**Hand-over after the hosting company visit**

They run rows of server cabinets and wheel a trolley with a monitor to whichever machine is down. They want a rack LCD KVM console instead: a drawer with a fold-up screen, keyboard and pointing device, and a 16-port switch behind it. We expect to sell 2,000 a year.

- **Rack:** 19-inch, one unit (44.45 mm). Ears 482.6 mm wide, holes 465.1 mm apart, 450 mm between posts. Front and rear posts stand 750 to 850 mm apart; only plugs may reach past the rear ones.
- **Screen and keys:** 19-inch, 1280 x 1024; full keyboard with number pad.
- **Leads:** they keep their 16 computer leads, each with one 15-pin D-sub plug (jack screws 25 mm apart). Also one such socket for a second console, and a 25-pin D-sub (47 mm) to chain another switch.
- **In use:** equipment sits directly above and below. The open screen must stand wholly in front of the rack, hold any angle up to at least 100 degrees from the keys, and not drift. The drawer must stay out during typing and carry 40 N on its front edge.
- **Shut:** a 100 N tug must not open it. Release takes at most 10 N per hand.
- **Exchange:** out through the front, with a screwdriver, by one technician: 16 kg at most.
- **Power:** 100 to 240 V through a C14 inlet. At most 30 W of heat, and no filters to service.
- **Room:** dry, 10 to 35 °C. Safety to IEC 62368-1.
- **Cost:** under €400 from our factory.

# The design

**What one rack unit leaves us**

Height and width decide this product. The ears are 43.6 mm high and the body lies between 1 and 42.6 mm above their underside. From the bottom up come a 1.5 mm floor, the keyboard deck with its top at 17 mm, a 2 mm gap, and a lid 22 mm thick that ends at 41 mm.

Slides under the drawer would add 12.7 mm to a 40 mm stack, which no longer fits in 44.45 mm. So the slides stand upright at the sides, where width is just as scarce. The 19-inch display module is 396 mm wide and the lid's frame round it 401.8 mm. Outside it come the drawer wall, a 12.7 mm slide, a 2 mm rail and the rear mounting. The outermost faces are 448.5 mm apart, in a 450 mm opening.

**One drawer or two**

Screen and keyboard could run out on separate slides, so that the screen can stay out alone. A second pair beside the first needs another 25.4 mm of width, and there is 1.5 mm. Two pairs stacked would each get about 20 mm of height, and we would buy four slides. The cost aim settles it: one drawer on one pair, with the lid hinged to it.

**How far it must come out**

The hinge line lies 398 mm behind the ears. At its stop, 112 degrees from the keys, the lid leans back and reaches 173 mm behind that line (426 x sin 22° plus 13 mm for its thickness). The drawer must therefore travel more than 571 mm. A slide with 550 mm of travel leaves the lid's top 21 mm behind the ears, against the equipment above. I choose a 600 mm slide with 625 mm of travel, which puts the lid about 54 mm in front of the ears.

Drawer and lid weigh about 9 kg by estimate. With 40 N on the front edge the slides carry about 13 kg, and they are rated for 25 kg. At the front posts the moment is 88 N x 0.4 m + 40 N x 0.64 m = 61 N m, about 30 N m per rail. The rail's weakest section, at the bend relief, is 36.3 mm high and 2 mm thick: 30,000 / 439 mm³ = 68 N/mm², low for S235 steel.

A sprung lever in each slide locks the drawer out, so typing cannot push it home. The user presses both levers to return it.

**Fitting the posts, and coming out forwards**

Fixed rails would need a length for each rack depth, and would have to be unbolted at the back. Instead, each rail carries a 1.5 mm guide bar on its outside, and a hemmed sleeve with the rear ear slides over it. The outer faces of front and rear ears can be 660 to 965 mm apart. At 850 mm, 219 mm of guide is still inside the sleeve. To exchange a console, the technician unplugs the leads, undoes the front rack screws and draws it forward out of the sleeves.

**Holding the lid at any angle**

The lid weighs about 3.5 kg, with its centre 0.2 m from the hinge: 3.5 x 9.81 x 0.2 = 6.9 N m when flat. A prop would hold one angle only. Two bought torque hinges of 4.5 N m give 9 N m, which by this estimate holds any angle. A lug on each arm meets a bolt head at 112 degrees. The arms are 42CrMo4 and are driven by a 6 mm square on the hinge shaft.

The lid is a 1 mm steel shell with a 1 mm steel bezel nested over it, 0.4 mm clear on each side. Shoulder screws clamp the display and hinge arms to the shell and let the bezel float.

**Keeping it shut**

Two steel catches slide sideways out of the lid's handle into windows in strike plates on the rails. Each reaches 2.6 mm into its window and is drawn in 4 mm by a thumb slider. A 100 N tug puts 50 N on each catch, 14.4 mm outside the handle wall. With 12 mm³ of section modulus that is 60 N/mm², and DC01 steel yields at 140 N/mm² or more. On closing, a ramp on the catch meets a bevel on the strike, so the drawer latches by itself.

**Sixteen sockets on one rear wall**

A 15-pin socket is 30.8 mm wide over its flange. Sixteen in a row take 493 mm, so they go in two rows of eight at 35 mm pitch, on two boards 17 mm apart. The second console's socket and the 25-pin chain socket fill the same rows, beside the inlet and mains switch.

The display and its controller take 15 W of a 22 W total. That leaves 7 W in the case, whose steel and vents are meant to shed it without a fan or filter. How warm it gets between other equipment has still to be worked out. For safety, the inlet's earth has a stud of its own, and earth cores bond drawer and lid to the case. The deck and control panel are flame-retardant ABS.

**The cable behind a moving drawer**

A loose harness would sag into the unit below. Two channel arms, each 355 mm between pivots, fold flat behind the drawer. Each swings 64 degrees as it comes out, with the harness tied along them in loops of 25 mm radius.

**Making 2,000 a year**

Press tools for large sheet pieces would weigh on €400 at this volume. Rails, bezel, hinge pieces, arms, strikes and catches are laser-cut. Case, cover, drawer pan, hood, lid shell, guides and rear brackets are punched on a turret, which also forms their tapped collars and raised pads. This asks for one bend radius on most pieces, relieved corners, and masking where earth contacts sit.

Deck, handle, control panel, buttons, hinge covers, sliders and grip are injection-moulded, mostly with 2 to 3 mm walls and 1 degree of draft. Overlays, gasket and insulator are die-cut. Strike, catch and link arm each have one pattern for both positions.

Slides, torque hinges, display, keyboard, touchpad, video controller, 30 W supply, connectors and fasteners are bought.

**Order of assembly**

1. Screw keyboard, touchpad and boards under the deck, and the deck and hinges to the pan.
2. Add the video controller, then the rails with their slides, strikes and guides.
3. Build the lid, screw it to the hinge arms and plug in its cables. Then fit hinge covers and hood.
4. Fill the case, lower it between the rails and screw it in.
5. Screw the cable arms to the drawer, tie the harness, close the cover and push on the rear brackets.

**Verdict on each target**

- **Rack:** met. Height 43.6 mm, width behind the ears 448.5 mm, ears and holes to standard.
- **Post spacing:** met, 660 to 965 mm. The fixed body and its connectors end 685 mm behind the ears, inside the customer's shallowest rack of 750 mm.
- **Screen, keyboard, sockets, inlet:** met, with 19 inches at 1280 x 1024, 105 keys including a number pad, 16 + 1 15-pin sockets, one 25-pin socket and a C14 inlet; the supply takes 100 to 250 V.
- **Screen clear of the rack:** met, by about 54 mm.
- **Drawer stays out:** met, by a locking lever in each slide.
- **Angle:** met, 112 degrees. Holding is to be tested, since the hinges have only 30% in hand; if the lid drifts, it needs stronger ones.
- **40 N on the front edge:** met for stress in the rails. The slides carry about half their rated load, but its place at the edge and the sag are to be tested.
- **100 N tug:** met at the catches; the plastic handle around them is to be tested.
- **Release force:** estimated at 4 to 8 N per side, to be tested.
- **Exchange:** met, out through the front with a screwdriver; mass estimated at 14 kg, to be weighed.
- **Heat:** 22 W by estimate, to be measured, also in a room at 35 °C. No filter.
- **Room:** dry air suits the painted and zinc-plated steel; the bought parts' ratings must still be checked for 10 to 35 °C.
- **IEC 62368-1:** to be tested.
- **Cost:** not costed, so €400 isn't shown; bought parts, sheet work, mouldings and labour must be priced before release. The single slide pair, the sheet work without press tools and the shared patterns serve it.

I accept some weak spots. Nothing is sealed against spilt liquid. The screen cannot be raised with the drawer home, and returning the drawer takes both hands. The shut drawer can move 1.4 mm before the catches bite. The long steel pieces need their edges brushed by hand, which is not in any estimate and must go into the costing.

design.py (build123d, millimetres) builds the pieces and their assembly, and ends with product, the parts list, where each made piece names the folder of its shop programs. Its other words: bodies: what moves as one, the first standing still; joins: how the copies of a body hold; joints: a tree, each at 0 in the pose drawn; after: joints that move first; holds_by: the pair that keeps a setting, or hand, or load; stops: copies that meet at the end of a range; loops: pins that close a linkage; couples: gears, screws, belts and cables; springs: their two ends; cables: drawn only; order: each copy with the way it comes from, and how far; show: about six seconds of the product at work; stands: false if it is held, hung or bolted down; mounted: what a wall, door or bench holds; set: formed after fitting; comes_out: pulls right out; in_place: wound, tied or threaded where it sits; carries: the load of its use; yearly: how many are made in a year; spec: the ratings, loads, sizes and flows of such a product; tools: tool points with their payload. Part 1 of 3:

FILE: design.py
import math

from build123d import *

# Frame and drawer pieces: x = 0 in the middle, y = 0 on the front ears, z = 0 under them.
# Lid pieces: y = 0 on the hinge line, z = 0 on the lid's back.
# Cut edges of sheet steel are broken 0.2, small pieces in the tumbler and long ones by brush; they are drawn square

# Rack 19, 1U (EIA-310)
RACK_W, RACK_H, RACK_HOLES, RACK_PITCH, RACK_SLOT = 482.6, 43.6, 465.1, 15.875, (9.5, 6.8)
MID, BOTTOM, TOP = RACK_H / 2, 1, 42.6
SHEET, M3_CLEAR, M4_CLEAR, COLLAR = 1, 3.4, 4.5, 1.1
M3_SEAT, M4_SEAT, M4_NUT_SEAT, STUD_D = 4.2, 7.1, 5.4, 4  # holes for clinch standoffs, nuts and studs
BEND_R, SUNK_HEAD, TOOTHED_T = 1, {3: 5.6, 4: 6.7}, 0.5
PCB, BOSS, PILOT, DRAFT = 1.6, 6, 2.5, 1
SHUT_OFF, INSIDE_R = 3, 1  # the lean of edges at which a mould's halves shut on each other, and the round between moulded walls
SLOPE, SHUT_SLOPE = (math.tan(math.radians(a)) for a in (DRAFT, SHUT_OFF))

# Rails and rear brackets
RAIL_X, RAIL_T, RAIL_H, RAIL_L = 217, 2, 40, 677
FOOT_W, FOOT_Y = 12, 24  # the flange under the slide stiffens the rail sideways
GUIDE_Y, GUIDE_H, GUIDE_T, GUIDE_TAPER, DIMPLE_D, DIMPLE_H = (272, 648), 36.8, 1.5, (12, 4), 10, 2
SLIDE_SCREW_Y, GUIDE_SCREW_Y, CASE_SCREW_Y, BOND_SCREW_Y = 100, (290, 460), 635, 669
DEPTH, DEPTH_RANGE = 686, (660, 965)
SLEEVE_Y, SLEEVE_H, SLEEVE_T, SLEEVE_GAP, SLEEVE_LIP, NECK_H, EAR_R = (265, 670), 41, 1.5, 2, 11, 34, 0.8
SLEEVE_X = RAIL_T + DIMPLE_H + (GUIDE_T + SLEEVE_GAP) / 2
SLEEVE_HOLE_Y, PEG_D, PEG_H = 273, 4, 0.9
PEG_Y = GUIDE_Y[1] + DEPTH - DEPTH_RANGE[0] + PEG_D / 2  # meets the guide in the shallowest rack
STRIKE_T, STRIKE_Y, STRIKE_H, STRIKE_EDGE, STRIKE_BEVEL = 3, (2.5, 26), 37, 1.2, 18
STRIKE_WINDOW, STRIKE_SCREW_Y = ((13, 22.5), (4.5, 14.5)), (12, 20)
SLIDE_Y, SLIDE_L, SLIDE_T, SLIDE_H, STROKE = 27, 600, 12.7, (35, 28, 21), 625
LOCK_L, LOCK_W, LOCK_PIN, LOCK_TURN = 41, 16, 2, 3
LOCK = (-9.5, SLIDE_Y + STROKE / 2 - 0.5 - LOCK_L)

# Switch case
CASE_T, CASE_POST, CASE_Y, CASE_FRONT, COVER_X, REAR = 1.5, 16, (497, 675), 568, 213.5, 680
CASE_X, CASE_FLOOR, PANEL_Y = RAIL_X - CASE_POST + CASE_T, BOTTOM + CASE_T, REAR - CASE_T
LIP_X, LIP_END, SEAM, REAR_SCREW_X = 191, 625, 495, 209.2
COVER_SCREWS = [(s * 195.8, SEAM + 11) for s in (-1, 1)]
BARB = CASE_T + 0.2  # inlet and switch snap in behind the coated wall
BOARD_X, BOARD_Y, BOARD_POST, BOARD_GAP = (-190, 147), (632, PANEL_Y - 0.4), 5, 17
WING_X, WING_Y = (-140, 90), (586, 618)  # the main and the port board reach forward so far
BOARD_SCREWS, WING_SCREWS = [(x, BOARD_Y[0] + 5) for x in (-184, -85, 20, 141)], [(x, WING_Y[0] + 5) for x in (-115, -8, 84)]
PLUG_Y, RIBBON_AT = 609, (48, 596)
BOARD_Z = (BOTTOM + BOARD_POST, BOTTOM + BOARD_POST + PCB + BOARD_GAP)
DSUB_H, DSUB_E, DSUB_B = 12.5, (16.3, 25), (39, 47)  # D-sub shells E and B: width, jack screws apart
DSUB_CUT_W, DSUB_CUT_H = (20.5, 42.5), 11.4  # their openings for rear mounting
ROW_Z = [z + PCB + DSUB_H / 2 for z in BOARD_Z]
PORT_X = [-172.5 + 35 * k for k in range(8)]
CONSOLE_X, CHAIN_X = 107, 119.5
PORTS = [(x, ROW_Z[0]) for x in (*PORT_X, CONSOLE_X)] + [(x, ROW_Z[1]) for x in PORT_X]
JACKS = [(x + s * DSUB_E[1] / 2, z) for x, z in PORTS for s in (-1, 1)] + [(CHAIN_X + s * DSUB_B[1] / 2, ROW_Z[1]) for s in (-1, 1)]
INLET, INLET_CUT, ROCKER, ROCKER_CUT, EARTH = (177.5, 23), (27.5, 20), (157, 23), (19.2, 13), (195.5, 9)
SUPPLY, SUPPLY_SIZE, SUPPLY_HOLES, SUPPLY_POST = (150, 599.5), (76.2, 50.8), (69.9, 44.5), 6
SUPPLY_SCREWS = [(SUPPLY[0] + i * SUPPLY_HOLES[0] / 2, SUPPLY[1] + j * SUPPLY_HOLES[1] / 2) for i in (-1, 1) for j in (-1, 1)]
VENT_D, VENT_PITCH, VENT_GRID, CASE_VENT_X = 4, 7, (12, 4), (-50, 145)
CASE_STUDS, PAN_STUDS, LID_STUD = [(185, 641), (-150, 578)], [(-135, 470), (-100, 470)], (-114, 40)  # the first is the mains earth's own
TERMINAL_T, TERMINAL_L, BARREL_R = 0.8, 18, 2.2

# Cable link
LINK_T, LINK_W, LINK_H, LINK_CHANNEL, LINK_EYE, TAB_W = 1.2, 18, 6.5, (-10, 309), (354, 26), 13
LINK_X, LINK_Y, LINK_POST, TIE_AT = -172, (543, 519), 12, (60, 180, 295)
PIVOT_D, PIVOT_L, PIVOT_HEAD, ELBOW_L, ELBOW_SPACER = 6, 4, (12, 1.5), 13, 10
WASHER_D, WASHER_T, WAVE_T = 12, 1, 0.5  # arm and two nylon washers leave the wave washer 0.8 of the pivot's shoulder
LINK_Z = (TOP - SHEET - LINK_POST - 2 * WASHER_T, BOTTOM + LINK_POST + 2 * WASHER_T)  # the backs of the upper and the lower arm
LINK_L = math.hypot(*LINK_EYE)
LINK_FOLD, LINK_SPREAD = (math.degrees(math.asin((LINK_Y[0] - LINK_Y[1] + out) / 2 / LINK_L)) for out in (0, STROKE))
LINK_ANGLE, LINK_SWING = math.degrees(math.asin(LINK_EYE[1] / LINK_L)) - LINK_FOLD, LINK_SPREAD - LINK_FOLD
ELBOW = (LINK_X + LINK_L * math.cos(math.radians(LINK_FOLD)), sum(LINK_Y) / 2)
HARNESS_D, HARNESS_R, GROMMET_D, GROMMET_X, THROAT = 6, 25, 12, -185, 7  # the harness bends at four diameters or more
HARNESS_OUT = LINK_H + HARNESS_D / 2 + 0.5  # it leaves the arms clear of their flanges
CASE_GROMMET_Z, HOOD_GROMMET_Z = LINK_Z[0] - HARNESS_OUT, LINK_Z[1] + HARNESS_OUT

# Drawer
PAN_T, PAN_X, PAN_Y, PAN_NOSE, HOOD_Y, HOOD_WALL_X = 1.5, RAIL_X - SLIDE_T, (23, SEAM - 1), -10, 426, 138
FLOOR = BOTTOM + PAN_T
DRAWER_SCREW_Y, HINGE_SCREW_Y = (102, 288), (438, 458)
SLIDE_TAPS = {0: (SLIDE_SCREW_Y, *GUIDE_SCREW_Y), 2: (*DRAWER_SCREW_Y, *HINGE_SCREW_Y)}
HOOD_SCREWS = [(s * 195.8, SEAM - 12) for s in (-1, 1)]
HOOD_SILL_SCREWS = [(s * 100, SEAM - 8.5) for s in (-1, 1)]
VIDEO_Y, VIDEO_SIZE, VIDEO_POST = 454, (140, 48), 6
VIDEO_SCREWS = [(i * (VIDEO_SIZE[0] / 2 - 4), VIDEO_Y + j * (VIDEO_SIZE[1] / 2 - 4)) for i in (-1, 1) for j in (-1, 1)]
DECK_Z, DECK_T, DECK_X, DECK_REAR, SHOULDER_X, SHOULDER_Y, NOSE_Y, NOSE_R = 17, 3, 202, 384.5, 212, (2, 22), (-11, -15), 8
DECK_NOTCH_X, DECK_NOTCH = -157, (14, 6)
FIELD_X, FIELD_Y, FIELD_R, FILM = 185, (7, 345), 12, 0.5
PALM_Y, LEGEND_X, LEGEND_Y = 101, 169, (270, 332)
KEY_X, KEY_Y, KEY_PITCH, KEY_RIM = -167, 124, (18, 20), 4
KEY_ROWS = [[1] * 5 + [3] + [1] * 4 + [2.5 / 3] * 3 + [1] * 3, [2] + [1] * 10 + [1.5] + [1] * 4, [1.5] + [1] * 11 + [2] + [1] * 3,
            [1.25] + [1] * 12 + [1.25] + [1] * 3, [1] * 13 + [1.5] + [1] * 4, [14.5 / 16] * 16 + [1] * 4]
KEYS_SIZE = (18.5 * KEY_PITCH[0], 6 * KEY_PITCH[1])
KEYS = (KEY_X + KEYS_SIZE[0] / 2, KEY_Y + KEYS_SIZE[1] / 2)
PAD, PAD_SIZE, PAD_RIM, PAD_KEYS = (-46, 70), (68, 68), 6, 15
MODULE_Z, SELECTOR_Z = 6.5, 6  # undersides of keyboard and touchpad, and of the selector board
DECK_SCREWS = [(-180, 8), (0, 8), (180, 8), (-120, 104), (70, 104), (-180, 262), (180, 262), (0, 360)]
KEYBOARD_SCREWS = [(KEYS[0] + i * 177, KEYS[1] + j * 48) for i in (-1, 1) for j in (-1, 1)]
PAD_SCREWS = [(PAD[0] + s * 46, PAD[1]) for s in (-1, 1)]
SELECT_Y, DIGITS_X, SELECT_X, LAMP_X, RESET_X, SELECT_D, DIGITS = 292, (-25, 38), (-4, 17, 59, 80), (101, 115, 129), 143, 9, (15, 14, 8.2)
SELECTOR, SELECTOR_PLUGS, SELECTOR_PLUG_Y = ((-46, 154), (272, 322)), (-25, -10, 125), 300
SELECTOR_SCREWS = [(-41, 277), (6, 277), (70, 277), (149, 277), (-41, 317), (149, 317)]
USB, USB_X, USB_Y, POWER_LAMP_X, FRONT_Z = (13.1, 5.7, 13.5), 122, -13.2, 136, 5
USB_Z = FRONT_Z + PCB + USB[1] / 2
FRONT_BOARD, FRONT_SCREWS = ((102, 152), (-9.5, 22)), [(107, 0), (147, 0)]

# Hinges
AXIS, OPEN, AXIS_Z = (398, 24.5), 112, 16.5
HINGE_T, HINGE_GAP, HINGE_BASE_X, HINGE_Y, HINGE_TOP = 2, 9, 172, (389, 468), 38
HINGE_X = PAN_X - PAN_T - HINGE_GAP
HINGE_BOLTS, HINGE_FLOOR_SCREWS = (8.5, -11.5), [(181, 396), (181, 460)]
SHAFT_D, SHAFT_END, DRIVE, DRIVE_HOLE = 8, 6.9, 6, (6.06, 0.5)  # the square is set with retaining compound
ARM_X, ARM_T, HUB_R, LUG_R, STOP_HEAD = 198.2, 3, 7.5, 15, 7
CAP_X, CAP_W, CAP_Z = (126.5, 194.3), 26, (10, 40)
CAP_SCREW_X, CAP_POST, CAP_SLOT = 134, 35, (12, 19)

# Lid
LID_T, SHELL_X, CHIN_X, CHIN_Y, NOTCH_Y, SHELL_TOP, NEST = 22, 199.5, 124, -9, 33, 400, 0.4  # the bezel nests over the shell with room for bends and coats
LID_X, FACE = SHELL_X + NEST + SHEET, LID_T - SHEET
LCD_Y, LCD, LCD_OPENING, WINDOW = 211, (396, 324, 10.5), (380, 305), (378.5, 303.5)
GASKET_T, LCD_FRONT = 1.5, FACE - 1  # the foam is squeezed by a third
LCD_SCREWS = [(y, 15) for y in (97, 180, 260, 340)]
ARM_SCREWS = [(41, 5.8), (41, 15.2), (88, 5.8)]
STEP_D, STEP_L, STEP_HEAD = 5, 1.5, (7, 0.8)  # these screws clamp the shell with a step, on which the bezel floats
LCD_DIMPLE, LCD_DIMPLE_H = 6, SHELL_X - SHEET - LCD[0] / 2  # pads in the shell's walls bear on the display
PANEL_STEP_L, PANEL_THREAD_L = STEP_L + LCD_DIMPLE_H, 4  # its screws seat in the pads, and end short of the floor of its holes
CHIN_SCREWS = [(s * 112, 11) for s in (-1, 1)]
STRIP_X, STRIP_Y, STRIP_Z, WALL = 105, (1, 30), 18.5, 2
MENU_Y, MENU_X, MENU_D, MENU_LAMP = 10, (-62, -39, -16, 7, 38), 12, (38, 21)
MENU_USB_X, JACK, JACK_SIZE, UPGRADE_X = 68, (85, 12), (12.5, 13, 13), 98
CONTROL, CONTROL_Z, CONTROL_DIMPLE = ((-104, 106), (-3, 34)), 4, 7
CONTROL_SCREWS = [(-80, 23), (-28, 23), (53, 23), (100, 25)]
HANDLE_Y, HANDLE_CROWN, GRIP_X, GRIP_Y, GRIP_T = (375, 407), (419, 426), 119, 403, 3
HANDLE_SCREWS = [(-193, 391), (0, 382), (193, 391)]
TAB_X, TAB_Y, SLIT_X = 212.8, 395, 187
CATCH_X, CATCH_Y, CATCH_Z, CATCH_T, CATCH_W, CATCH_TIP, CATCH_RAMP, CATCH_TRAVEL = 174, 377.6, 10.5, 2, 6, 216.6, 1.8, 4
CATCH_PEGS, CATCH_PEG_D, CATCH_BODY, SLIDER_NECK, SLIDER_T = [(-5, 7), (5, 7)], 3, (20, 14), 10, 3
STAKE = (4.6, 1)
SPRING_D, SPRING_WIRE, SPRING_L, SPRING_FREE = 5.5, 0.6, 18, 23
SPRING_X, SPRING_Y, SPRING_Z = CATCH_X - CATCH_BODY[0] / 2 - SPRING_L, CATCH_Y + CATCH_BODY[1] / 2, CATCH_Z + CATCH_T / 2
TACT_TRAVEL, STEM_D, MENU_TACT, SELECT_TACT, BUTTON_FLANGE, BUTTON_SKIRT = 0.25, 3.5, 13, 8, 1, 3.4

UP, CUT = (Align.CENTER, Align.CENTER, Align.MIN), Mode.SUBTRACT
X, Y, Z, NX, NY, NZ = [1, 0, 0], [0, 1, 0], [0, 0, 1], [-1, 0, 0], [0, -1, 0], [0, 0, -1]
SIDES = (-1, 1)


def at(x, y, z, way=Z):
    """A place whose z axis points that way."""
    return Location(Plane((x, y, z), x_dir=Y if way[0] else X, z_dir=way))


def level(points, z, way=Z):
    return [at(x, y, z, way) for x, y in points]


def slab(xs, ys, zs, mode=Mode.ADD):
    with Locations((sum(xs) / 2, sum(ys) / 2, sum(zs) / 2)):
        Box(*(abs(b - a) for a, b in (xs, ys, zs)), mode=mode)


def about(middle, size):
    return middle - size / 2, middle + size / 2


def holes(places, d, reach=4):
    with Locations(*places):
        Cylinder(d / 2, 2 * reach, mode=CUT)


def collars(places, t=SHEET):
    """Drawn collars, tapped M3."""
    with Locations(*places):
        Cylinder((3 + t) / 2, COLLAR, align=UP)
    holes(places, 3, 2)


def countersinks(points, d, hole):
    """In the underside, for screws of that size."""
    with Locations(*level(points, BOTTOM)):
        Cone(SUNK_HEAD[d] / 2, hole / 2, (SUNK_HEAD[d] - hole) / 2, align=UP, mode=CUT)
    holes(level(points, BOTTOM), hole)


def dimples(places, d, h, t, hole):
    """Embossed pads with a screw hole."""
    with Locations(*places):
        Cone(d / 2 + h, d / 2, h, align=UP)
        with Locations((0, 0, -t)):
            Cone(d / 2 + h, d / 2, h, align=UP, mode=CUT)
    holes(places, hole, h)


def vents(place):
    with Locations(place), GridLocations(VENT_PITCH, VENT_PITCH, *VENT_GRID):
        Cylinder(VENT_D / 2, 4, mode=CUT)


def fold(axis, points, span, t=SHEET, r=None):
    """Sheet on the left of a square-cornered path, bent at its corners, from one end of span to the other along the axis."""
    path, r = [Vector(p) for p in points], r or t
    left = [Vector(Z).cross(b - a).normalized() * t for a, b in zip(path, path[1:])]
    inside = [p + a + b for p, a, b in zip(path, [Vector(), *left], [*left, Vector()])]
    turns = [a.cross(b).Z > 0 for a, b in zip(left, left[1:])]
    plane = {"x": Plane.YZ.offset(span[0]), "y": Plane.XZ.offset(-span[1]), "z": Plane.XY.offset(span[0])}[axis]
    with BuildPart() as strip:
        with BuildSketch(plane):
            Polygon(*path, *inside[::-1], align=None)
        extrude(amount=span[1] - span[0], dir=plane.z_dir)
        for k, turn in enumerate(turns, 1):
            for point, radius in ((path[k], r + t * turn), (inside[k], r + t * (not turn))):
                fillet(strip.edges().filter_by(Axis((0, 0, 0), plane.z_dir)).sort_by_distance(plane.from_local_coords(point))[0], radius)
    return strip.part


def corners(sketch, points):
    return [sketch.vertices().sort_by_distance((x, y, 0))[0] for x, y in points]


def both(points):
    return [(s * x, y) for x, y in points for s in SIDES]


# ---- Rails: x = 0 on the rail's inner face, z = 0 at mid height

def ear(y, t, root):
    tip = RACK_W / 2 - RAIL_X
    with BuildPart() as plate:
        with BuildSketch(Plane.XZ.offset(-y)):
            with Locations(((root + tip) / 2, 0)):
                RectangleRounded(tip - root, RACK_H, 2)
            with Locations(*[(RACK_HOLES / 2 - RAIL_X, k * RACK_PITCH) for k in (-1, 0, 1)]):
                SlotOverall(*RACK_SLOT, mode=CUT)
        extrude(amount=-t)
    return plate.part


def make_rail(side=1):
    low, high, relief = BOTTOM - MID, RAIL_H / 2, FOOT_Y - RAIL_T
    with BuildPart() as rail:
        add(fold("z", [(0, relief), (0, 0), (8, 0)], about(0, RAIL_H), RAIL_T))
        add(ear(0, RAIL_T, 5.5))
        slab((0, RAIL_T), (relief, FOOT_Y), (low + 2 * RAIL_T + 0.5, high))
        add(fold("y", [(-FOOT_W, low), (RAIL_T, low), (RAIL_T, high)], (FOOT_Y, RAIL_L), RAIL_T))
        holes([at(0, y, 0, X) for y in (SLIDE_SCREW_Y, *GUIDE_SCREW_Y, CASE_SCREW_Y, BOND_SCREW_Y)], M4_CLEAR)
        holes([at(0, y, 0, X) for y in STRIKE_SCREW_Y], M3_CLEAR)
        if side < 0:
            mirror(about=Plane.YZ, mode=Mode.REPLACE)
    return rail.part


def make_guide():
    """Its tapered end finds the rear bracket's hems."""
    x, half = RAIL_T + DIMPLE_H, GUIDE_H / 2
    edge = [(GUIDE_Y[0], half), (GUIDE_Y[1] - GUIDE_TAPER[0], half), (GUIDE_Y[1], half - GUIDE_TAPER[1])]
    with BuildPart() as guide:
        with BuildSketch(Plane.YZ.offset(x)):
            Polygon(*[(y, -z) for y, z in edge], *edge[::-1], align=None)
        extrude(amount=GUIDE_T)
        dimples([at(x, y, 0, NX) for y in (*GUIDE_SCREW_Y, CASE_SCREW_Y)], DIMPLE_D, DIMPLE_H, GUIDE_T, M4_CLEAR)
    return guide.part


def make_rear_bracket():
    web, middle = SLEEVE_X, SLEEVE_X - SLEEVE_GAP / 2
    with BuildPart() as bracket:
        with BuildSketch(Plane.XZ.offset(-SLEEVE_Y[1])):  # hems wrap round the guide
            with Locations((middle, 0)):
                SlotOverall(SLEEVE_H, SLEEVE_GAP + 2 * SLEEVE_T, rotation=90)
                SlotOverall(SLEEVE_H - 2 * SLEEVE_T, SLEEVE_GAP, rotation=90, mode=CUT)
                Rectangle(middle, SLEEVE_H - 2 * SLEEVE_LIP, align=(Align.MAX, Align.CENTER), mode=CUT)
        extrude(amount=SLEEVE_Y[1] - SLEEVE_Y[0])
        root = web + SLEEVE_T + EAR_R + 0.4
        add(fold("z", [(root + 1, DEPTH), (web, DEPTH), (web, SLEEVE_Y[1])], about(0, NECK_H), SLEEVE_T, EAR_R))
        add(ear(DEPTH - SLEEVE_T, SLEEVE_T, root))
        holes([at(web, SLEEVE_HOLE_Y, 0, X)], PEG_D)
        with Locations(at(web, PEG_Y, 0, NX)):
            Cylinder(PEG_D / 2, PEG_H, align=UP)
        holes([at(web + SLEEVE_T, PEG_Y, 0, X)], PEG_D, PEG_H)
    return bracket.part


def make_strike():
    """z = 0 on the rail, x runs rearward; with two windows it suits either side. The bevel is greased."""
    (front, back), (xs, ys) = STRIKE_Y, STRIKE_WINDOW
    run = (STRIKE_T - STRIKE_EDGE) / math.tan(math.radians(STRIKE_BEVEL))
    with BuildPart() as strike:
        with BuildSketch() as outline:
            with Locations(((front + back) / 2, 0)):
                Rectangle(back - front, STRIKE_H)
            for x, r in ((front, 2), (back, 6)):
                fillet(corners(outline, [(x, s * STRIKE_H / 2) for s in SIDES]), r)
            with Locations(*[(sum(xs) / 2, s * sum(ys) / 2) for s in SIDES]):
                RectangleRounded(xs[1] - xs[0], ys[1] - ys[0], 1.5, mode=CUT)
        extrude(amount=STRIKE_T)
        with BuildSketch(Plane.XZ):
            Polygon((front, STRIKE_EDGE), (front + run, STRIKE_T), (front, STRIKE_T), align=None)
        extrude(amount=STRIKE_H, both=True, mode=CUT)
        holes([at(x, 0, 0) for x in STRIKE_SCREW_Y], 3)
    return strike.part


def make_slide(member):
    web, lip = [(0, -10.9), (-3.4, -11.3), (-SLIDE_T, -5.2)][member]
    way, ys = math.copysign(1, lip - web), (SLIDE_Y, SLIDE_Y + SLIDE_L)
    rows = [(SLIDE_H[k] + SLIDE_H[k + 1] - 2) / 4 for k in (0, 1)]
    with BuildPart() as slide:
        slab((web, lip), ys, about(0, SLIDE_H[member]))
        chamfer(slide.edges().filter_by(Axis.Y).group_by(Axis.X)[0 if way > 0 else -1], 0.6)
        slab((web + way, lip), ys, about(0, SLIDE_H[member] - 2), CUT)
        if member == 1:
            with Locations(*[at(-7.6, SLIDE_Y + k * SLIDE_L, s * z, Y) for z, k in zip(rows, (0.76, 0.24)) for s in SIDES]):
                Cylinder(1.6, 0.44 * SLIDE_L)
        else:
            holes([at(-7.6, sum(ys) / 2, s * rows[member // 2], Y) for s in SIDES], 3.3, SLIDE_L)
            taps = [at(web, y, 0, [way, 0, 0]) for y in SLIDE_TAPS[member]]
            with Locations(*taps):
                Cylinder(3, 2.8, align=UP)
            holes(taps, 4)
        if member == 2:
            holes([at(*LOCK, 0)], LOCK_PIN + 0.1, SLIDE_H[2])
    return slide.part


def make_slide_lock():
    """With the drawer right out it springs before the middle member's end, and a thumb presses it back; its spring is left out"""
    with BuildPart() as lever:
        with BuildSketch(), Locations(LOCK):
            Circle(LOCK_PIN)
            Polygon((-1, 0), (1.5, 0), (5, LOCK_L), (1.5, LOCK_L), align=None)
        extrude(amount=LOCK_W / 2, both=True)
        with Locations(LOCK):
            Cylinder(LOCK_PIN / 2, SLIDE_H[2] - 1)
    return lever.part


# ---- Switch case

CASE_TAPS = level(COVER_SCREWS, TOP - SHEET - CASE_T, NZ)

COVER_TAPS = [at(s * REAR_SCREW_X, PANEL_Y - SHEET, MID, NY) for s in SIDES]


def dee(width, height, r):
    """The outline of a D-sub shell, wide side up."""
    with BuildSketch() as outline:
        Trapezoid(width + 0.7, height, 80, rotation=180)
        fillet(outline.vertices(), r)
    return outline.sketch


def rear(x, z, y=PANEL_Y, across=NX):
    return Location(Plane((x, y, z), x_dir=across, z_dir=Y))


def make_case():
    """Floor and four walls; the coat is masked at studs, threads and toothed washers."""
    roof, x, flat = TOP - SHEET, CASE_X, CASE_X - CASE_T - BEND_R
    walls = [("y", [(0, BOTTOM), (x, BOTTOM), (x, roof - 4)], (CASE_FRONT + 3, CASE_Y[1])),
             ("y", [(x, BOTTOM + 4), (x, roof), (LIP_X, roof)], (CASE_Y[0], LIP_END)),
             ("x", [(CASE_FRONT, roof - 3), (CASE_FRONT, BOTTOM), (CASE_FRONT + 4, BOTTOM)], (0, flat)),
             ("x", [(CASE_FRONT + CASE_T, MID), (CASE_FRONT + CASE_T, roof), (LINK_Y[0] - 10, roof)], (0, -GROMMET_X - THROAT / 2)),
             ("x", [(CASE_Y[1], BOTTOM), (REAR, BOTTOM), (REAR, MID)], (0, flat))]
    with BuildPart() as case:
        add([fold(*wall, CASE_T, BEND_R) for wall in walls])
        slab((x - CASE_T, x), (LIP_END + 2, CASE_Y[1]), (MID, roof))
        slab((0, COVER_X), (PANEL_Y, REAR), (BOTTOM + 3, roof))
        holes([at(x, y, MID, X) for y in (CASE_SCREW_Y, BOND_SCREW_Y)], M4_SEAT)
        holes([rear(REAR_SCREW_X, MID)], M3_CLEAR)
        mirror(about=Plane.YZ)
        collars(CASE_TAPS, CASE_T)
        holes(level(BOARD_SCREWS + WING_SCREWS + SUPPLY_SCREWS, BOTTOM), M3_SEAT)
        holes(level(CASE_STUDS, BOTTOM), STUD_D)
        holes([at(LINK_X, LINK_Y[0], roof)], M4_SEAT)
        holes([at(GROMMET_X, CASE_FRONT, CASE_GROMMET_Z, Y)], GROMMET_D)
        slab(about(GROMMET_X, THROAT), about(CASE_FRONT, 4), (CASE_GROMMET_Z, roof), CUT)  # the harness is laid in from above
        for middle in CASE_VENT_X:
            vents(at(middle, CASE_FRONT, MID, Y))
        for places, width in zip(([rear(*port) for port in PORTS], [rear(CHAIN_X, ROW_Z[1])]), DSUB_CUT_W):
            with BuildSketch(*places):
                add(dee(width - 0.7, DSUB_CUT_H, 2.5))
            extrude(amount=CASE_T, mode=CUT)
        for (u, z), (high, wide) in ((INLET, INLET_CUT), (ROCKER, ROCKER_CUT)):
            slab(about(u, wide), (PANEL_Y, REAR), about(z, high), CUT)
        holes([rear(*jack) for jack in JACKS], 3.2)
        holes([rear(*EARTH)], M4_NUT_SEAT, CASE_T)
    return case.part


def make_cover():
    """A plain lid; two tabs reach down behind the ends of the case's rear wall."""
    tab, top = 2 * REAR_SCREW_X - COVER_X, (TOP - SHEET, TOP)
    with BuildPart() as cover:
        add(fold("x", [(PANEL_Y, MID - 6), (PANEL_Y, TOP), (SEAM + 1, TOP)], (tab, COVER_X)))
        slab((0, tab), (SEAM + 1, PANEL_Y - 3), top)
        slab((0, tab - 2), (SEAM + 1, REAR), top)
        mirror(about=Plane.YZ)
        holes(level(COVER_SCREWS, TOP), M3_CLEAR)
        collars(COVER_TAPS)
    return cover.part


def make_insulator():
    with BuildPart() as film:
        with BuildSketch():
            RectangleRounded(SUPPLY_SIZE[0] + 5, SUPPLY_SIZE[1] + 6, 2)
            with GridLocations(*SUPPLY_HOLES, 2, 2):
                Circle(2.3, mode=CUT)
        extrude(amount=FILM)
    return film.part


def board(xs, ys, screws, legs=()):
    """legs: (x, y, diameter) of the holes in which sockets and switches stand."""
    with BuildPart() as bare:
        slab(xs, ys, (0, PCB))
        holes(level(screws, 0), 3.2)
        for x, y, d in legs:
            holes([at(x, y, 0)], d)
    return bare.part


def socket_board(row, screws):
    with BuildPart() as bare:
        slab(BOARD_X, BOARD_Y, (0, PCB))
        slab(WING_X, (WING_Y[row], BOARD_Y[0]), (0, PCB))
        fillet([bare.edges().filter_by(Axis.Z).sort_by_distance((x, BOARD_Y[0], 0))[0] for x in WING_X], 2)
        holes(level(screws + [(x, PANEL_Y - 4.94) for x, z in JACKS if z == ROW_Z[row]], 0), 3.2)
    return bare.part


def make_main_board():
    return socket_board(0, BOARD_SCREWS + WING_SCREWS)


def make_port_board():
    return socket_board(1, BOARD_SCREWS)


def make_dsub_shell(width, apart):
    with BuildPart() as shell:
        slab(about(0, apart + 5.8), about(0, DSUB_H), (-9, 0))
        with BuildSketch():
            add(dee(width, 7.9, 2.2))
            add(dee(width - 1.2, 6.7, 1.6), mode=CUT)
        extrude(amount=6)
        holes([at(s * apart / 2, 0, 0) for s in SIDES], 2.8, 6)
    return shell.part


def make_dsub_insert(width, rows, pitch):
    with BuildPart() as insert:
        with BuildSketch():
            add(dee(width - 1.2, 6.7, 1.6))
        extrude(amount=6)
        holes([at((k - (count - 1) / 2) * pitch + shift, y, 6) for count, shift, y in rows for k in range(count)], 1.1)
    return insert.part


def make_spacer(flats, length, d, stud=0):
    """A hexagon spacer: tapped at its top, and with a stud or tapped at its foot."""
    with BuildPart() as spacer:
        with BuildSketch():
            RegularPolygon(flats / 2, 6, major_radius=False)
        extrude(amount=length)
        holes([at(0, 0, z) for z in (length, 0)[:1 if stud else 2]], d, min(length - 1, 8))
        if stud:
            with Locations((0, 0, -stud)):
                Cylinder(d / 2, stud, align=UP)
    return spacer.part


def make_inlet():
    """IEC 60320 C14."""
    pins = [(-7, -2, 14), (7, -2, 14), (0, 2, 17)]
    with BuildPart() as inlet:
        with BuildSketch():
            RectangleRounded(31, 24, 2)
        extrude(amount=3)
        slab(about(0, INLET_CUT[0] - 0.2), about(0, INLET_CUT[1] - 0.2), (-17, 0))
        with BuildSketch(Plane.XY.offset(3)) as recess:
            Rectangle(24.25, 16.3)
            chamfer(recess.vertices().group_by(Axis.Y)[-1], 5)
        extrude(amount=-18, mode=CUT)
        for x, y, length in pins:
            slab(about(x, 2), about(y, 4), (-15, length - 15))
            slab(about(x, 0.8), about(y, 6.3), (-25, -17))
        with BuildSketch(Plane.XZ):
            Polygon((INLET_CUT[0] / 2 - 0.2, -BARB), (INLET_CUT[0] / 2 - 0.2, -8), (INLET_CUT[0] / 2 + 0.6, -BARB), align=None)
            mirror(about=Plane.YZ)
        extrude(amount=4, both=True)
    return inlet.part


def make_rocker_housing():
    end = ROCKER_CUT[0] / 2
    with BuildPart() as housing:
        with BuildSketch():
            RectangleRounded(21, 15, 1)
        extrude(amount=2)
        slab(about(0, ROCKER_CUT[0] - 0.2), about(0, ROCKER_CUT[1] - 0.2), (-12.5, 0))
        with BuildSketch(Plane.XZ):
            Polygon((end - 0.2, -BARB), (end - 0.2, -8), (end + 0.5, -BARB), align=None)
            mirror(about=Plane.YZ)
        extrude(amount=3, both=True)
        slab(about(0, 17), about(0, 11.3), (-4.6, 2), CUT)
        holes([at(0, 0, 1, Y)], 1.3, 6.1)
        for x in (0, 7):
            slab(about(x, 0.8), about(0, 4.8), (-20, -12.5))
    return housing.part


def make_rocker():
    with BuildPart() as rocker:
        with BuildSketch(Plane.XZ):
            Circle(8.3)
            Polygon((0, 1.3), (-9, 2.9), (-9, -2), (9, -2), (9, 2.9), align=None, mode=Mode.INTERSECT)
        extrude(amount=5.5, both=True)
        Cylinder(0.6, 12.1, rotation=(90, 0, 0))
    return rocker.part


def make_ring_terminal():
    with BuildPart() as terminal:
        Cylinder(4, TERMINAL_T, align=UP)
        slab(about(0, 3.5), (0, 9), (0, TERMINAL_T))
        with Locations(at(0, TERMINAL_L, BARREL_R, NY)):
            Cylinder(BARREL_R, 10, align=UP)
        holes([at(0, 0, 0)], 4.3)
    return terminal.part


def make_stud():
    with BuildPart() as stud:
        Cylinder(STUD_D / 2, 10, align=UP)
        chamfer(stud.edges().sort_by(Axis.Z)[-1], 0.45)
    return stud.part


def make_earth_nut():
    with BuildPart() as nut:
        add(make_ring(4.3, 8, TOOTHED_T))
        with Locations((0, 0, TOOTHED_T)):
            add(make_fastener(4, 0, 7, 3.2))
    return nut.part


def make_supply_board():
    with BuildPart() as plate:
        Box(*SUPPLY_SIZE, PCB, align=UP)
        with GridLocations(*SUPPLY_HOLES, 2, 2):
            Hole(1.6)
    return plate.part


def make_supply_parts():
    with BuildPart() as parts:
        slab((-18, 3), (-12, 16), (PCB, 25))  # transformer
        slab((16, 26), (4, 16), (PCB, 18))  # mains choke
        with Locations((13, -10, PCB), (-24, -9, PCB), (-24, 9, PCB)):
            Cylinder(4.5, 19, align=UP)
        for end in SIDES:
            slab(about(end * 34, 6), (-6, 6), (PCB, 10))  # mains and output plugs
        slab((-35, 35), (-14, 14), (PCB, PCB + 1))
    return parts.part


def make_grommet():
    with BuildPart() as grommet:
        Cylinder(GROMMET_D / 2 + 2, CASE_T + 4)
        Cylinder(GROMMET_D, CASE_T, mode=CUT)
        Cylinder(GROMMET_D / 2, CASE_T)
        Hole(HARNESS_D / 2)
    return grommet.part


# ---- Cable link

def make_link():
    """A channel from behind its pivot on; the cranked tab keeps the two arms a cable's loop apart."""
    half, knee = LINK_W / 2, (LINK_CHANNEL[1] + TAB_W, 0)
    with BuildPart() as link:
        add(fold("x", [(-half, LINK_H), (-half, 0), (half, 0), (half, LINK_H)], LINK_CHANNEL, LINK_T))
        with BuildSketch():
            for a, b in (((LINK_CHANNEL[1], 0), knee), (knee, LINK_EYE)):
                SlotCenterPoint((Vector(a) + Vector(b)) / 2, b, TAB_W)
        extrude(amount=LINK_T)
        holes([at(0, 0, 0), at(*LINK_EYE, 0)], PIVOT_D + 0.2)
    return link.part


def make_screw(d, length, shoulder=(0, 0), head=None):
    """A wafer-head screw with a cross recess; shoulder and head are diameter and length."""
    (wide, long), (across, high) = shoulder, head or (2 * d, 0.5 + d / 10)
    with BuildPart() as screw:
        Cylinder(across / 2, high, align=UP)
        chamfer(screw.edges().sort_by(Axis.Z)[-1], 0.3)
        with Locations((0, 0, -length - long)):
            Cylinder(d / 2, length + long, align=UP)
        if long:
            with Locations((0, 0, -long)):
                Cylinder(wide / 2, long, align=UP)
        with Locations((0, 0, high)), PolarLocations(0, 2, 0, 180):
            Box(d - 0.4, 0.7, 2 * high, mode=CUT)
    return screw.part


def make_sunk_screw(d, length):
    """A countersunk screw with a cross recess; z = 0 on top of its head."""
    down = (Align.CENTER, Align.CENTER, Align.MAX)
    with BuildPart() as screw:
        Cone(d / 2, SUNK_HEAD[d] / 2, (SUNK_HEAD[d] - d) / 2, align=down)
        Cylinder(d / 2, length, align=down)
        with PolarLocations(0, 2, 0, 180):
            Box(d - 0.4, 0.7, 2, mode=CUT)
    return screw.part


def make_fastener(d, length, head, high):
    """A cap or pan-head screw; without a length, a nut."""
    with BuildPart() as part:
        if length:
            Cylinder(head / 2, high, align=UP)
            chamfer(part.edges().sort_by(Axis.Z)[-1], 0.4)
            Cylinder(d / 2, length, align=(Align.CENTER, Align.CENTER, Align.MAX))
        else:
            with BuildSketch():
                RegularPolygon(head / 2, 6, major_radius=False)
                Circle(d / 2, mode=CUT)
            extrude(amount=high)
    return part.part


def make_ring(bore, outside, height):
    with BuildPart() as ring:
        Cylinder(outside / 2, height, align=UP)
        Hole(bore / 2)
    return ring.part


def make_clinch_nut():
    with BuildPart() as nut:
        Cylinder(3.95, 2, align=UP)
        Cylinder(M4_NUT_SEAT / 2, 1.8)
        Hole(2)
    return nut.part


def make_tie():
    """Round the channel, and over the harness, which stands proud of the flanges."""
    half, top = LINK_W / 2, LINK_T + HARNESS_D
    with BuildSketch() as bundle:
        Polygon((-half, 0), (half, 0), (half, LINK_H), (0, top), (-half, LINK_H), align=None)
    with BuildPart() as tie:
        with BuildSketch(Plane.YZ):
            offset(bundle.sketch, 1)
            add(bundle.sketch, mode=CUT)
        extrude(amount=1.25, both=True)
        slab(about(0, 4.5), (2, 7), (top, top + 3.5))
    return tie.part


# ---- Drawer

PAN_TAPS = level(HOOD_SCREWS, TOP - SHEET - PAN_T, NZ)
HOOD_TAPS = level(HOOD_SILL_SCREWS, FLOOR + SHEET)
CAP_SCREWS = both([(CAP_SCREW_X, AXIS[0])])
PAN_SINKS = [(DECK_SCREWS + HOOD_SILL_SCREWS + CAP_SCREWS, 3, M3_CLEAR), (both(HINGE_FLOOR_SCREWS), 4, M4_CLEAR)]


def make_pan():
    """Nothing stands proud of its underside; the coat is masked at studs, threads and countersinks."""
    x, roof, relief, lip = PAN_X, TOP - SHEET, TOP - 5, HINGE_Y[1] + 4
    with BuildPart() as pan:
        add(fold("y", [(0, BOTTOM), (x, BOTTOM), (x, relief)], PAN_Y, PAN_T, BEND_R))
        add(fold("y", [(COVER_X, TOP), (x - PAN_T, TOP), (x - PAN_T, MID)], (PAN_Y[0], HOOD_Y - 1), PAN_T, BEND_R))
        slab((x - PAN_T, x), (HOOD_Y + 1, lip - 2), (MID, roof))
        add(fold("y", [(x, MID), (x, roof), (LIP_X, roof)], (lip, PAN_Y[1] - 3), PAN_T, BEND_R))
        slab((0, x - 8), (PAN_NOSE, PAN_Y[0]), (BOTTOM, FLOOR))
        holes([at(x, y, MID, X) for y in SLIDE_TAPS[2]], M4_CLEAR)
        mirror(about=Plane.YZ)
        slab(about(LINK_X, 40), (PAN_Y[1], LINK_Y[1] + 10), (BOTTOM, FLOOR))
        holes([at(LINK_X, LINK_Y[1], BOTTOM)], M4_SEAT)
        holes(level(VIDEO_SCREWS, BOTTOM), M3_SEAT)
        holes(level(PAN_STUDS, BOTTOM), STUD_D)
        for sinks in PAN_SINKS:
            countersinks(*sinks)
        collars(PAN_TAPS, PAN_T)
    return pan.part


def make_hood():
    back, side = PAN_Y[1], PAN_X - PAN_T - 0.5
    with BuildPart() as hood:
        slab(about(0, 2 * COVER_X), (HOOD_Y + 2.5, back - 2.5), (TOP - SHEET, TOP))
        add(fold("x", [(back, FLOOR + 3), (back, TOP), (VIDEO_Y, TOP)], (-side, side)))
        add(fold("x", [(back - 13, FLOOR), (back, FLOOR), (back, MID)], about(0, 2 * LIP_X - 4)))
        add(fold("x", [(VIDEO_Y, TOP), (HOOD_Y, TOP), (HOOD_Y, FLOOR + 0.3)], about(0, 2 * HOOD_WALL_X)))
        holes(level(HOOD_SCREWS, TOP), M3_CLEAR)
        holes([at(GROMMET_X, back, HOOD_GROMMET_Z, Y)], GROMMET_D)
        slab((-side, GROMMET_X), about(back, 4), about(HOOD_GROMMET_Z, THROAT), CUT)  # the harness is laid in from the side
        vents(at(0, back, MID, Y))
        collars(HOOD_TAPS)
    return hood.part


def deck_outline(inset=0):
    x, wide, front = DECK_X - inset, SHOULDER_X - inset, NOSE_Y[0] + inset
    near, far = SHOULDER_Y[0] + inset, SHOULDER_Y[1] - inset
    side = [(x, front), (x, near), (wide, near), (wide, far), (x, far), (x, DECK_REAR - inset)]
    with BuildSketch() as outline:
        with BuildLine():
            Polyline(*side, *[(-u, v) for u, v in side[::-1]])
            ThreePointArc((-x, front), (0, NOSE_Y[1] + inset), (x, front))
        make_face()
        fillet(corners(outline, both(side[:1])), NOSE_R - inset)
    return outline.sketch


def drafted(outline, start, end, r=0):
    """An outline drawn from one height to another, narrowing as it goes, and rounded at its end."""
    with BuildPart() as body:
        with BuildSketch(Plane.XY.offset(start)):
            add(outline)
        extrude(amount=end - start)
        draft([face for face in body.faces() if abs(face.normal_at().Z) < 0.5], Plane((0, 0, start), z_dir=(0, 0, end - start)), DRAFT)
        if r:
            fillet(body.faces().sort_by(Axis.Z)[-1 if end > start else 0].edges(), r)
    return body.part


def pilots(places, depth):
    with Locations(*places):
        Cone(PILOT / 2, PILOT / 2 - 0.55 * depth * SLOPE, depth, align=UP, mode=CUT)


def bosses(points, root, end, depth):
    """Screw bosses that stand on a wall at root and reach to end."""
    way = Z if root > end else NZ
    length = abs(root - end)
    with Locations(*level(points, end, way)):
        Cone(BOSS / 2, BOSS / 2 + length * SLOPE, length, align=UP)
    pilots(level(points, end, way), depth)


def field(inset, back):
    with BuildSketch() as outline:
        with Locations((0, FIELD_Y[0] + inset)):
            Rectangle(2 * (FIELD_X - inset), back - FIELD_Y[0] - inset, align=(Align.CENTER, Align.MIN))
        fillet(outline.vertices().group_by(Axis.Y)[0], FIELD_R - inset)
    return outline.sketch


def front_openings():
    with BuildPart() as pins:
        slab(about(USB_X, USB[0] + 0.6), (NOSE_Y[1] - 2, PAN_NOSE + 2), about(USB_Z, USB[1] + 0.6))
        with Locations(at(POWER_LAMP_X, PAN_NOSE + 2, USB_Z, NY)):
            Cylinder(1.7, 9, align=UP)
    return pins.part


def deck_notch():
    """For the cable"""
    with BuildPart() as notch:
        with BuildSketch(Plane.XZ.offset(-DECK_REAR)), Locations((DECK_NOTCH_X, FLOOR)):
            Trapezoid(*DECK_NOTCH, 85, align=(Align.CENTER, Align.MIN))
        extrude(amount=DECK_T + 1, both=True)
    return notch.part


def make_deck():
    under, sunk = DECK_Z - DECK_T, DECK_Z - FILM
    with BuildPart() as deck:
        add(drafted(deck_outline(), FLOOR, DECK_Z))
        chamfer(deck.faces().sort_by(Axis.Z)[-1].edges(), 0.8)
        add(drafted(deck_outline(DECK_T), FLOOR, under, 1), mode=CUT)
        with BuildSketch(Plane.XY.offset(sunk)):
            add(field(0, FIELD_Y[1]))
        extrude(amount=FILM, mode=CUT)
        for middle, (wide, deep), rim in ((KEYS, (KEYS_SIZE[0] + 1, KEYS_SIZE[1] + 1), KEY_RIM), (PAD, PAD_SIZE, PAD_RIM)):
            with BuildSketch(Plane.XY.offset(under + 0.9)), Locations(middle):  # windows with sloping rims
                RectangleRounded(wide, deep, 2)
            with BuildSketch(Plane.XY.offset(sunk)), Locations(middle):
                RectangleRounded(wide + 2 * rim, deep + 2 * rim, 2 + rim)
            loft(ruled=True, mode=CUT)
            with BuildSketch(Plane.XY.offset(under)), Locations(middle):
                RectangleRounded(wide, deep, 2)
            extrude(amount=DECK_T, mode=CUT)
        for x in DIGITS_X:
            slab(about(x, DIGITS[0] + 0.6), about(SELECT_Y, DIGITS[1] + 0.6), (under, DECK_Z), CUT)
        holes([at(x, SELECT_Y, sunk) for x in SELECT_X], SELECT_D + 0.6)
        holes([at(x, SELECT_Y, sunk) for x in (*LAMP_X, RESET_X)], 3.4)
        for points, end in ((DECK_SCREWS, FLOOR), (KEYBOARD_SCREWS + PAD_SCREWS, MODULE_Z + PCB), (SELECTOR_SCREWS, SELECTOR_Z + PCB), (FRONT_SCREWS, FRONT_Z + PCB)):
            bosses(points, under, end, under + 1.2 - end)
        add([front_openings(), deck_notch()], mode=CUT)
    return deck.part


def make_palm_rest():
    with BuildPart() as film:
        with BuildSketch():
            add(field(0.3, PALM_Y))
            with Locations(PAD):
                RectangleRounded(PAD_SIZE[0] + 2 * PAD_RIM + 2, PAD_SIZE[1] + 2 * PAD_RIM + 2, PAD_RIM + 3, mode=CUT)
        extrude(amount=FILM)
    return film.part


def make_legend_panel():
    with BuildPart() as film:
        with BuildSketch():
            with Locations((0, sum(LEGEND_Y) / 2)):
                RectangleRounded(2 * LEGEND_X, LEGEND_Y[1] - LEGEND_Y[0], 1)
            with Locations(*[(x, SELECT_Y) for x in DIGITS_X]):
                RectangleRounded(DIGITS[0] - 2, DIGITS[1] - 3, 0.5, mode=CUT)
        extrude(amount=FILM)
        holes([at(x, SELECT_Y, 0) for x in SELECT_X], SELECT_D + 0.8)
        holes([at(x, SELECT_Y, 0) for x in (*LAMP_X, RESET_X)], 3.4)
    return film.part

def module(middle, size, screws):
    """The base of a keyboard or touchpad, with its screw lugs."""
    with BuildPart() as base:
        slab(about(middle[0], size[0] + 8), about(middle[1], size[1] + 8), (MODULE_Z, DECK_Z - DECK_T))
        for x, y in screws:
            slab((middle[0], x + math.copysign(5, x - middle[0])), about(y, 10), (MODULE_Z, MODULE_Z + PCB))
        holes(level(screws, MODULE_Z), M3_CLEAR)
    return base.part


def make_keyboard():
    across, up = KEY_PITCH
    keys = [(sum(row[:k]), j, wide, 1) for j, row in enumerate(KEY_ROWS) for k, wide in enumerate(row)] + [(17.5, j, 1, 2) for j in (0, 2)]
    with BuildPart() as keyboard:
        add(module(KEYS, KEYS_SIZE, KEYBOARD_SCREWS))
        with BuildSketch(Plane.XY.offset(DECK_Z - DECK_T)):
            for u, v, wide, deep in keys:
                with Locations((KEY_X + (u + wide / 2) * across, KEY_Y + (v + deep / 2) * up)):
                    Rectangle(wide * across - 1, deep * up - 1)
        extrude(amount=3.3, taper=25)
    return keyboard.part


def make_touchpad():
    under, front = DECK_Z - DECK_T, PAD[1] - PAD_SIZE[1] / 2
    with BuildPart() as pad:
        add(module(PAD, PAD_SIZE, PAD_SCREWS))
        slab(about(PAD[0], PAD_SIZE[0] - 3), (front + PAD_KEYS + 1, front + PAD_SIZE[1] - 1.5), (under, under + 0.7))
    return pad.part


def make_touchpad_keys():
    under, front = DECK_Z - DECK_T, PAD[1] - PAD_SIZE[1] / 2
    with BuildPart() as keys:
        with BuildSketch(Plane.XY.offset(under)), Locations((PAD[0], front + (PAD_KEYS + 0.5) / 2)):
            RectangleRounded(PAD_SIZE[0] - 1, PAD_KEYS - 0.5, 2)
        extrude(amount=2.4)
        chamfer(keys.faces().sort_by(Axis.Z)[-1].edges(), 0.6)
        slab(about(PAD[0], 1), (front, PAD[1]), (under + 0.6, DECK_Z), CUT)
    return keys.part


def make_selector_board():
    return board(*SELECTOR, SELECTOR_SCREWS)


def make_front_board():
    return board(*FRONT_BOARD, FRONT_SCREWS, [(USB_X + s * 6.6, USB_Y + 10.3, 2.3) for s in SIDES])


def make_video_controller():
    with BuildPart() as controller:
        add(board(about(0, VIDEO_SIZE[0]), about(VIDEO_Y, VIDEO_SIZE[1]), VIDEO_SCREWS))
        slab((-10, 10), about(VIDEO_Y, 20), (PCB, 4.5))  # scaler
        for end in SIDES:
            slab(about(end * 64, 8), about(VIDEO_Y, 28), (PCB, 8))  # plugs
        with Locations((30, VIDEO_Y, PCB)), GridLocations(12, 14, 2, 2):
            Cylinder(4, 11, align=UP)
    return controller.part


def make_digits():
    with BuildPart() as digits:
        Box(*DIGITS, align=UP)
        with Locations((0, 0, DIGITS[2])), GridLocations(6.4, 0, 2, 1):
            with GridLocations(0, 4, 1, 3):
                Box(2.8, 0.7, 0.3, mode=CUT)
            with GridLocations(3.8, 4, 2, 2):
                Box(0.7, 3, 0.3, mode=CUT)
    return digits.part


def make_lamp(height):
    with BuildPart() as lamp:
        Cylinder(1.5, height, align=UP)
        fillet(lamp.edges().sort_by(Axis.Z)[-1], 1.2)
        Box(4.6, 2 * (USB_Z - FRONT_Z - PCB), 4, align=UP)
    return lamp.part


def make_usb_socket():
    """USB type A: 12.5 x 5.12 inside."""
    with BuildPart() as socket:
        Box(*USB, align=UP)
        slab(about(0, 12.5), about(0, 5.12), (USB[2] - 9, USB[2]), CUT)
        slab(about(0, 11.1), (0.08, 1.92), (1, USB[2] - 0.4))
    return socket.part


def make_tact_switch():
    with BuildPart() as body:
        Box(6, 6, 3.5, align=UP)
        with Locations((0, 0, 2 - TACT_TRAVEL)):
            Cylinder(2.2, 1 + TACT_TRAVEL, align=UP, mode=CUT)
        holes([at(0, 0, 3.5)], STEM_D + 0.1, 1)
    return body.part


def make_tact_stem(height):
    with BuildPart() as stem:
        with Locations((0, 0, 2)):
            Cylinder(2.15, 1, align=UP)
            Cylinder(STEM_D / 2, height - 2, align=UP)
    return stem.part


def button(d):
    """z = 0 on top of the switch's stem; the cap sits loosely on it, and the flange keeps it under its panel."""
    with BuildPart() as cap:
        with Locations((0, 0, -BUTTON_SKIRT)):
            Cone(d / 2, d / 2 - 0.1, BUTTON_SKIRT + 1.8, align=UP)
        fillet(cap.edges().sort_by(Axis.Z)[-1], 1.2)
        with Locations((0, 0, -BUTTON_SKIRT)):
            Cylinder(d / 2 + BUTTON_FLANGE, 0.8, align=UP)
            if d > 10:
                Cone(d / 2 - 1.4, d / 2 - 1.5, BUTTON_SKIRT, align=UP, mode=CUT)
                Cone(STEM_D / 2 + 1.3, STEM_D / 2 + 1.4, BUTTON_SKIRT, align=UP)
            Cone(STEM_D / 2 + 0.15, STEM_D / 2 + 0.1, BUTTON_SKIRT, align=UP, mode=CUT)
    return cap.part


def make_menu_button():
    return button(MENU_D)


def make_select_button():
    return button(SELECT_D)


# ---- Hinges

def make_hinge_bracket(side=1):
    with BuildPart() as bracket:
        add(fold("y", [(HINGE_BASE_X, FLOOR), (HINGE_X, FLOOR), (HINGE_X, HINGE_TOP)], HINGE_Y, HINGE_T))
        holes([at(HINGE_X, *AXIS, X)], SHAFT_D + 0.4)
        holes([at(HINGE_X, AXIS[0], AXIS[1] + z, X) for z in HINGE_BOLTS] + [at(HINGE_X, y, MID, X) for y in HINGE_SCREW_Y], M4_CLEAR)
        holes(level(HINGE_FLOOR_SCREWS, FLOOR), M4_NUT_SEAT)
        if side < 0:
            mirror(about=Plane.YZ, mode=Mode.REPLACE)
    return bracket.part


def make_hinge_housing():
    """A torque hinge; z = 0 on its flange, the shaft points to +z."""
    with BuildPart() as housing:
        with BuildSketch():
            SlotCenterPoint((0, sum(HINGE_BOLTS) / 2), (0, HINGE_BOLTS[0]), 9)
        extrude(amount=-9)
        with Locations((0, 0, -36)):
            Cylinder(6, 36, align=UP)
        holes([at(0, 0, 0)], SHAFT_D + 0.04, 32)
        holes([at(0, y, 0) for y in HINGE_BOLTS], 4, 7.5)
    return housing.part


def make_hinge_shaft():
    """z = 0 on the shoulder that the arm is clamped to."""
    with BuildPart() as shaft:
        Cylinder(SHAFT_D / 2, 35, align=(Align.CENTER, Align.CENTER, Align.MAX))
        with BuildSketch():
            Circle(SHAFT_D / 2)
            Rectangle(DRIVE, DRIVE, mode=Mode.INTERSECT)
        extrude(amount=ARM_T - 0.3)
        Cylinder(2.5, SHAFT_END, align=UP)
    return shaft.part


def make_hinge_arm():
    """Drawn about the hinge line; the lug meets the head of the lower hinge bolt when the lid is open."""
    stop = OPEN - 270 + math.degrees(math.asin(STOP_HEAD / 2 / -HINGE_BOLTS[1]))
    low, high, tail = 2.1 - AXIS_Z, FACE - 0.5 - AXIS_Z, LCD_FRONT - LCD[2] - 0.5 - AXIS_Z
    step, end = ARM_SCREWS[0][0] + 6, ARM_SCREWS[2][0] + 5
    edge = [(end, low), (end, tail), (step, tail), (step, high)]  # the tail runs on behind the display
    with BuildPart() as arm:
        with BuildSketch(Plane.YZ) as outline:
            Polygon((0, -HUB_R + 1), (NOTCH_Y, low), *edge, (0, high), align=None)
            fillet(corners(outline, edge), 1.5)
            Circle(HUB_R)
            Polygon((0, 0), *[Vector(LUG_R, 0).rotate(Axis.Z, a) for a in (stop, stop + 25)], (HUB_R, -HUB_R), align=None)
            RectangleRounded(DRIVE_HOLE[0], *DRIVE_HOLE, mode=CUT)
        extrude(amount=ARM_T / 2, both=True)
        holes([at(0, y, z - AXIS_Z, X) for y, z in ARM_SCREWS], 3)
    return arm.part


def cap_block():
    with BuildPart() as block:
        with BuildSketch(Plane.XY.offset(CAP_Z[0])), Locations((sum(CAP_X) / 2, 0)):
            Rectangle(CAP_X[1] - CAP_X[0], CAP_W)
        extrude(amount=CAP_Z[1] - CAP_Z[0], taper=DRAFT)
        split(bisect_by=Plane((CAP_X[1], 0, CAP_Z[0]), z_dir=(-1, 0, -SHUT_SLOPE)))  # the open end leans
        fillet(block.edges().filter_by(Axis.X).group_by(Axis.Z)[-1], 3)
    return block.part


def cap_slot():
    """For the cable"""
    with BuildPart() as slot:
        with BuildSketch(Plane.YZ.offset(CAP_X[0])), Locations((0, CAP_Z[0])):
            Trapezoid(*CAP_SLOT, 86, align=(Align.CENTER, Align.MIN))
        extrude(amount=2 * WALL, both=True)
    return slot.part


def cap_notch():
    """The bracket passes the rear wall here"""
    high = HINGE_TOP - CAP_Z[0]
    with BuildPart() as notch:
        with BuildSketch(Plane.XZ), Locations((CAP_X[1], CAP_Z[0])):
            Trapezoid(CAP_X[1] - HINGE_X + HINGE_T + 0.5 + high * SHUT_SLOPE, high, 90 - SHUT_OFF, align=(Align.MAX, Align.MIN))
        extrude(amount=-CAP_W)
    return notch.part


def make_hinge_cover(side=1):
    """y = 0 on the hinge line; open toward the arm."""
    (inner, outer), (low, high) = CAP_X, CAP_Z
    with BuildSketch() as room, Locations(((inner + outer) / 2 + 2 * WALL, 0)):
        RectangleRounded(outer - inner + 2 * WALL, CAP_W - 2 * WALL, 1.4)
    with BuildPart() as cover:
        add(cap_block())
        add(drafted(room.sketch, low, HINGE_TOP, 0.8), mode=CUT)
        add([cap_slot(), cap_notch()], mode=CUT)
        with Locations((CAP_SCREW_X, 0, FLOOR + CAP_POST)):
            Cylinder(3.2, WALL, align=UP)
        holes([at(CAP_SCREW_X, 0, high)], M3_CLEAR)
        if side < 0:
            mirror(about=Plane.YZ, mode=Mode.REPLACE)
    return cover.part


# ---- Lid

SHELL_TAPS = [at(x, CHIN_Y + 2 * SHEET + NEST, z, Y) for x, z in CHIN_SCREWS]
SHELL_PADS = [at(s * (SHELL_X - SHEET), y, z, [-s, 0, 0]) for s in SIDES for y, z in LCD_SCREWS]
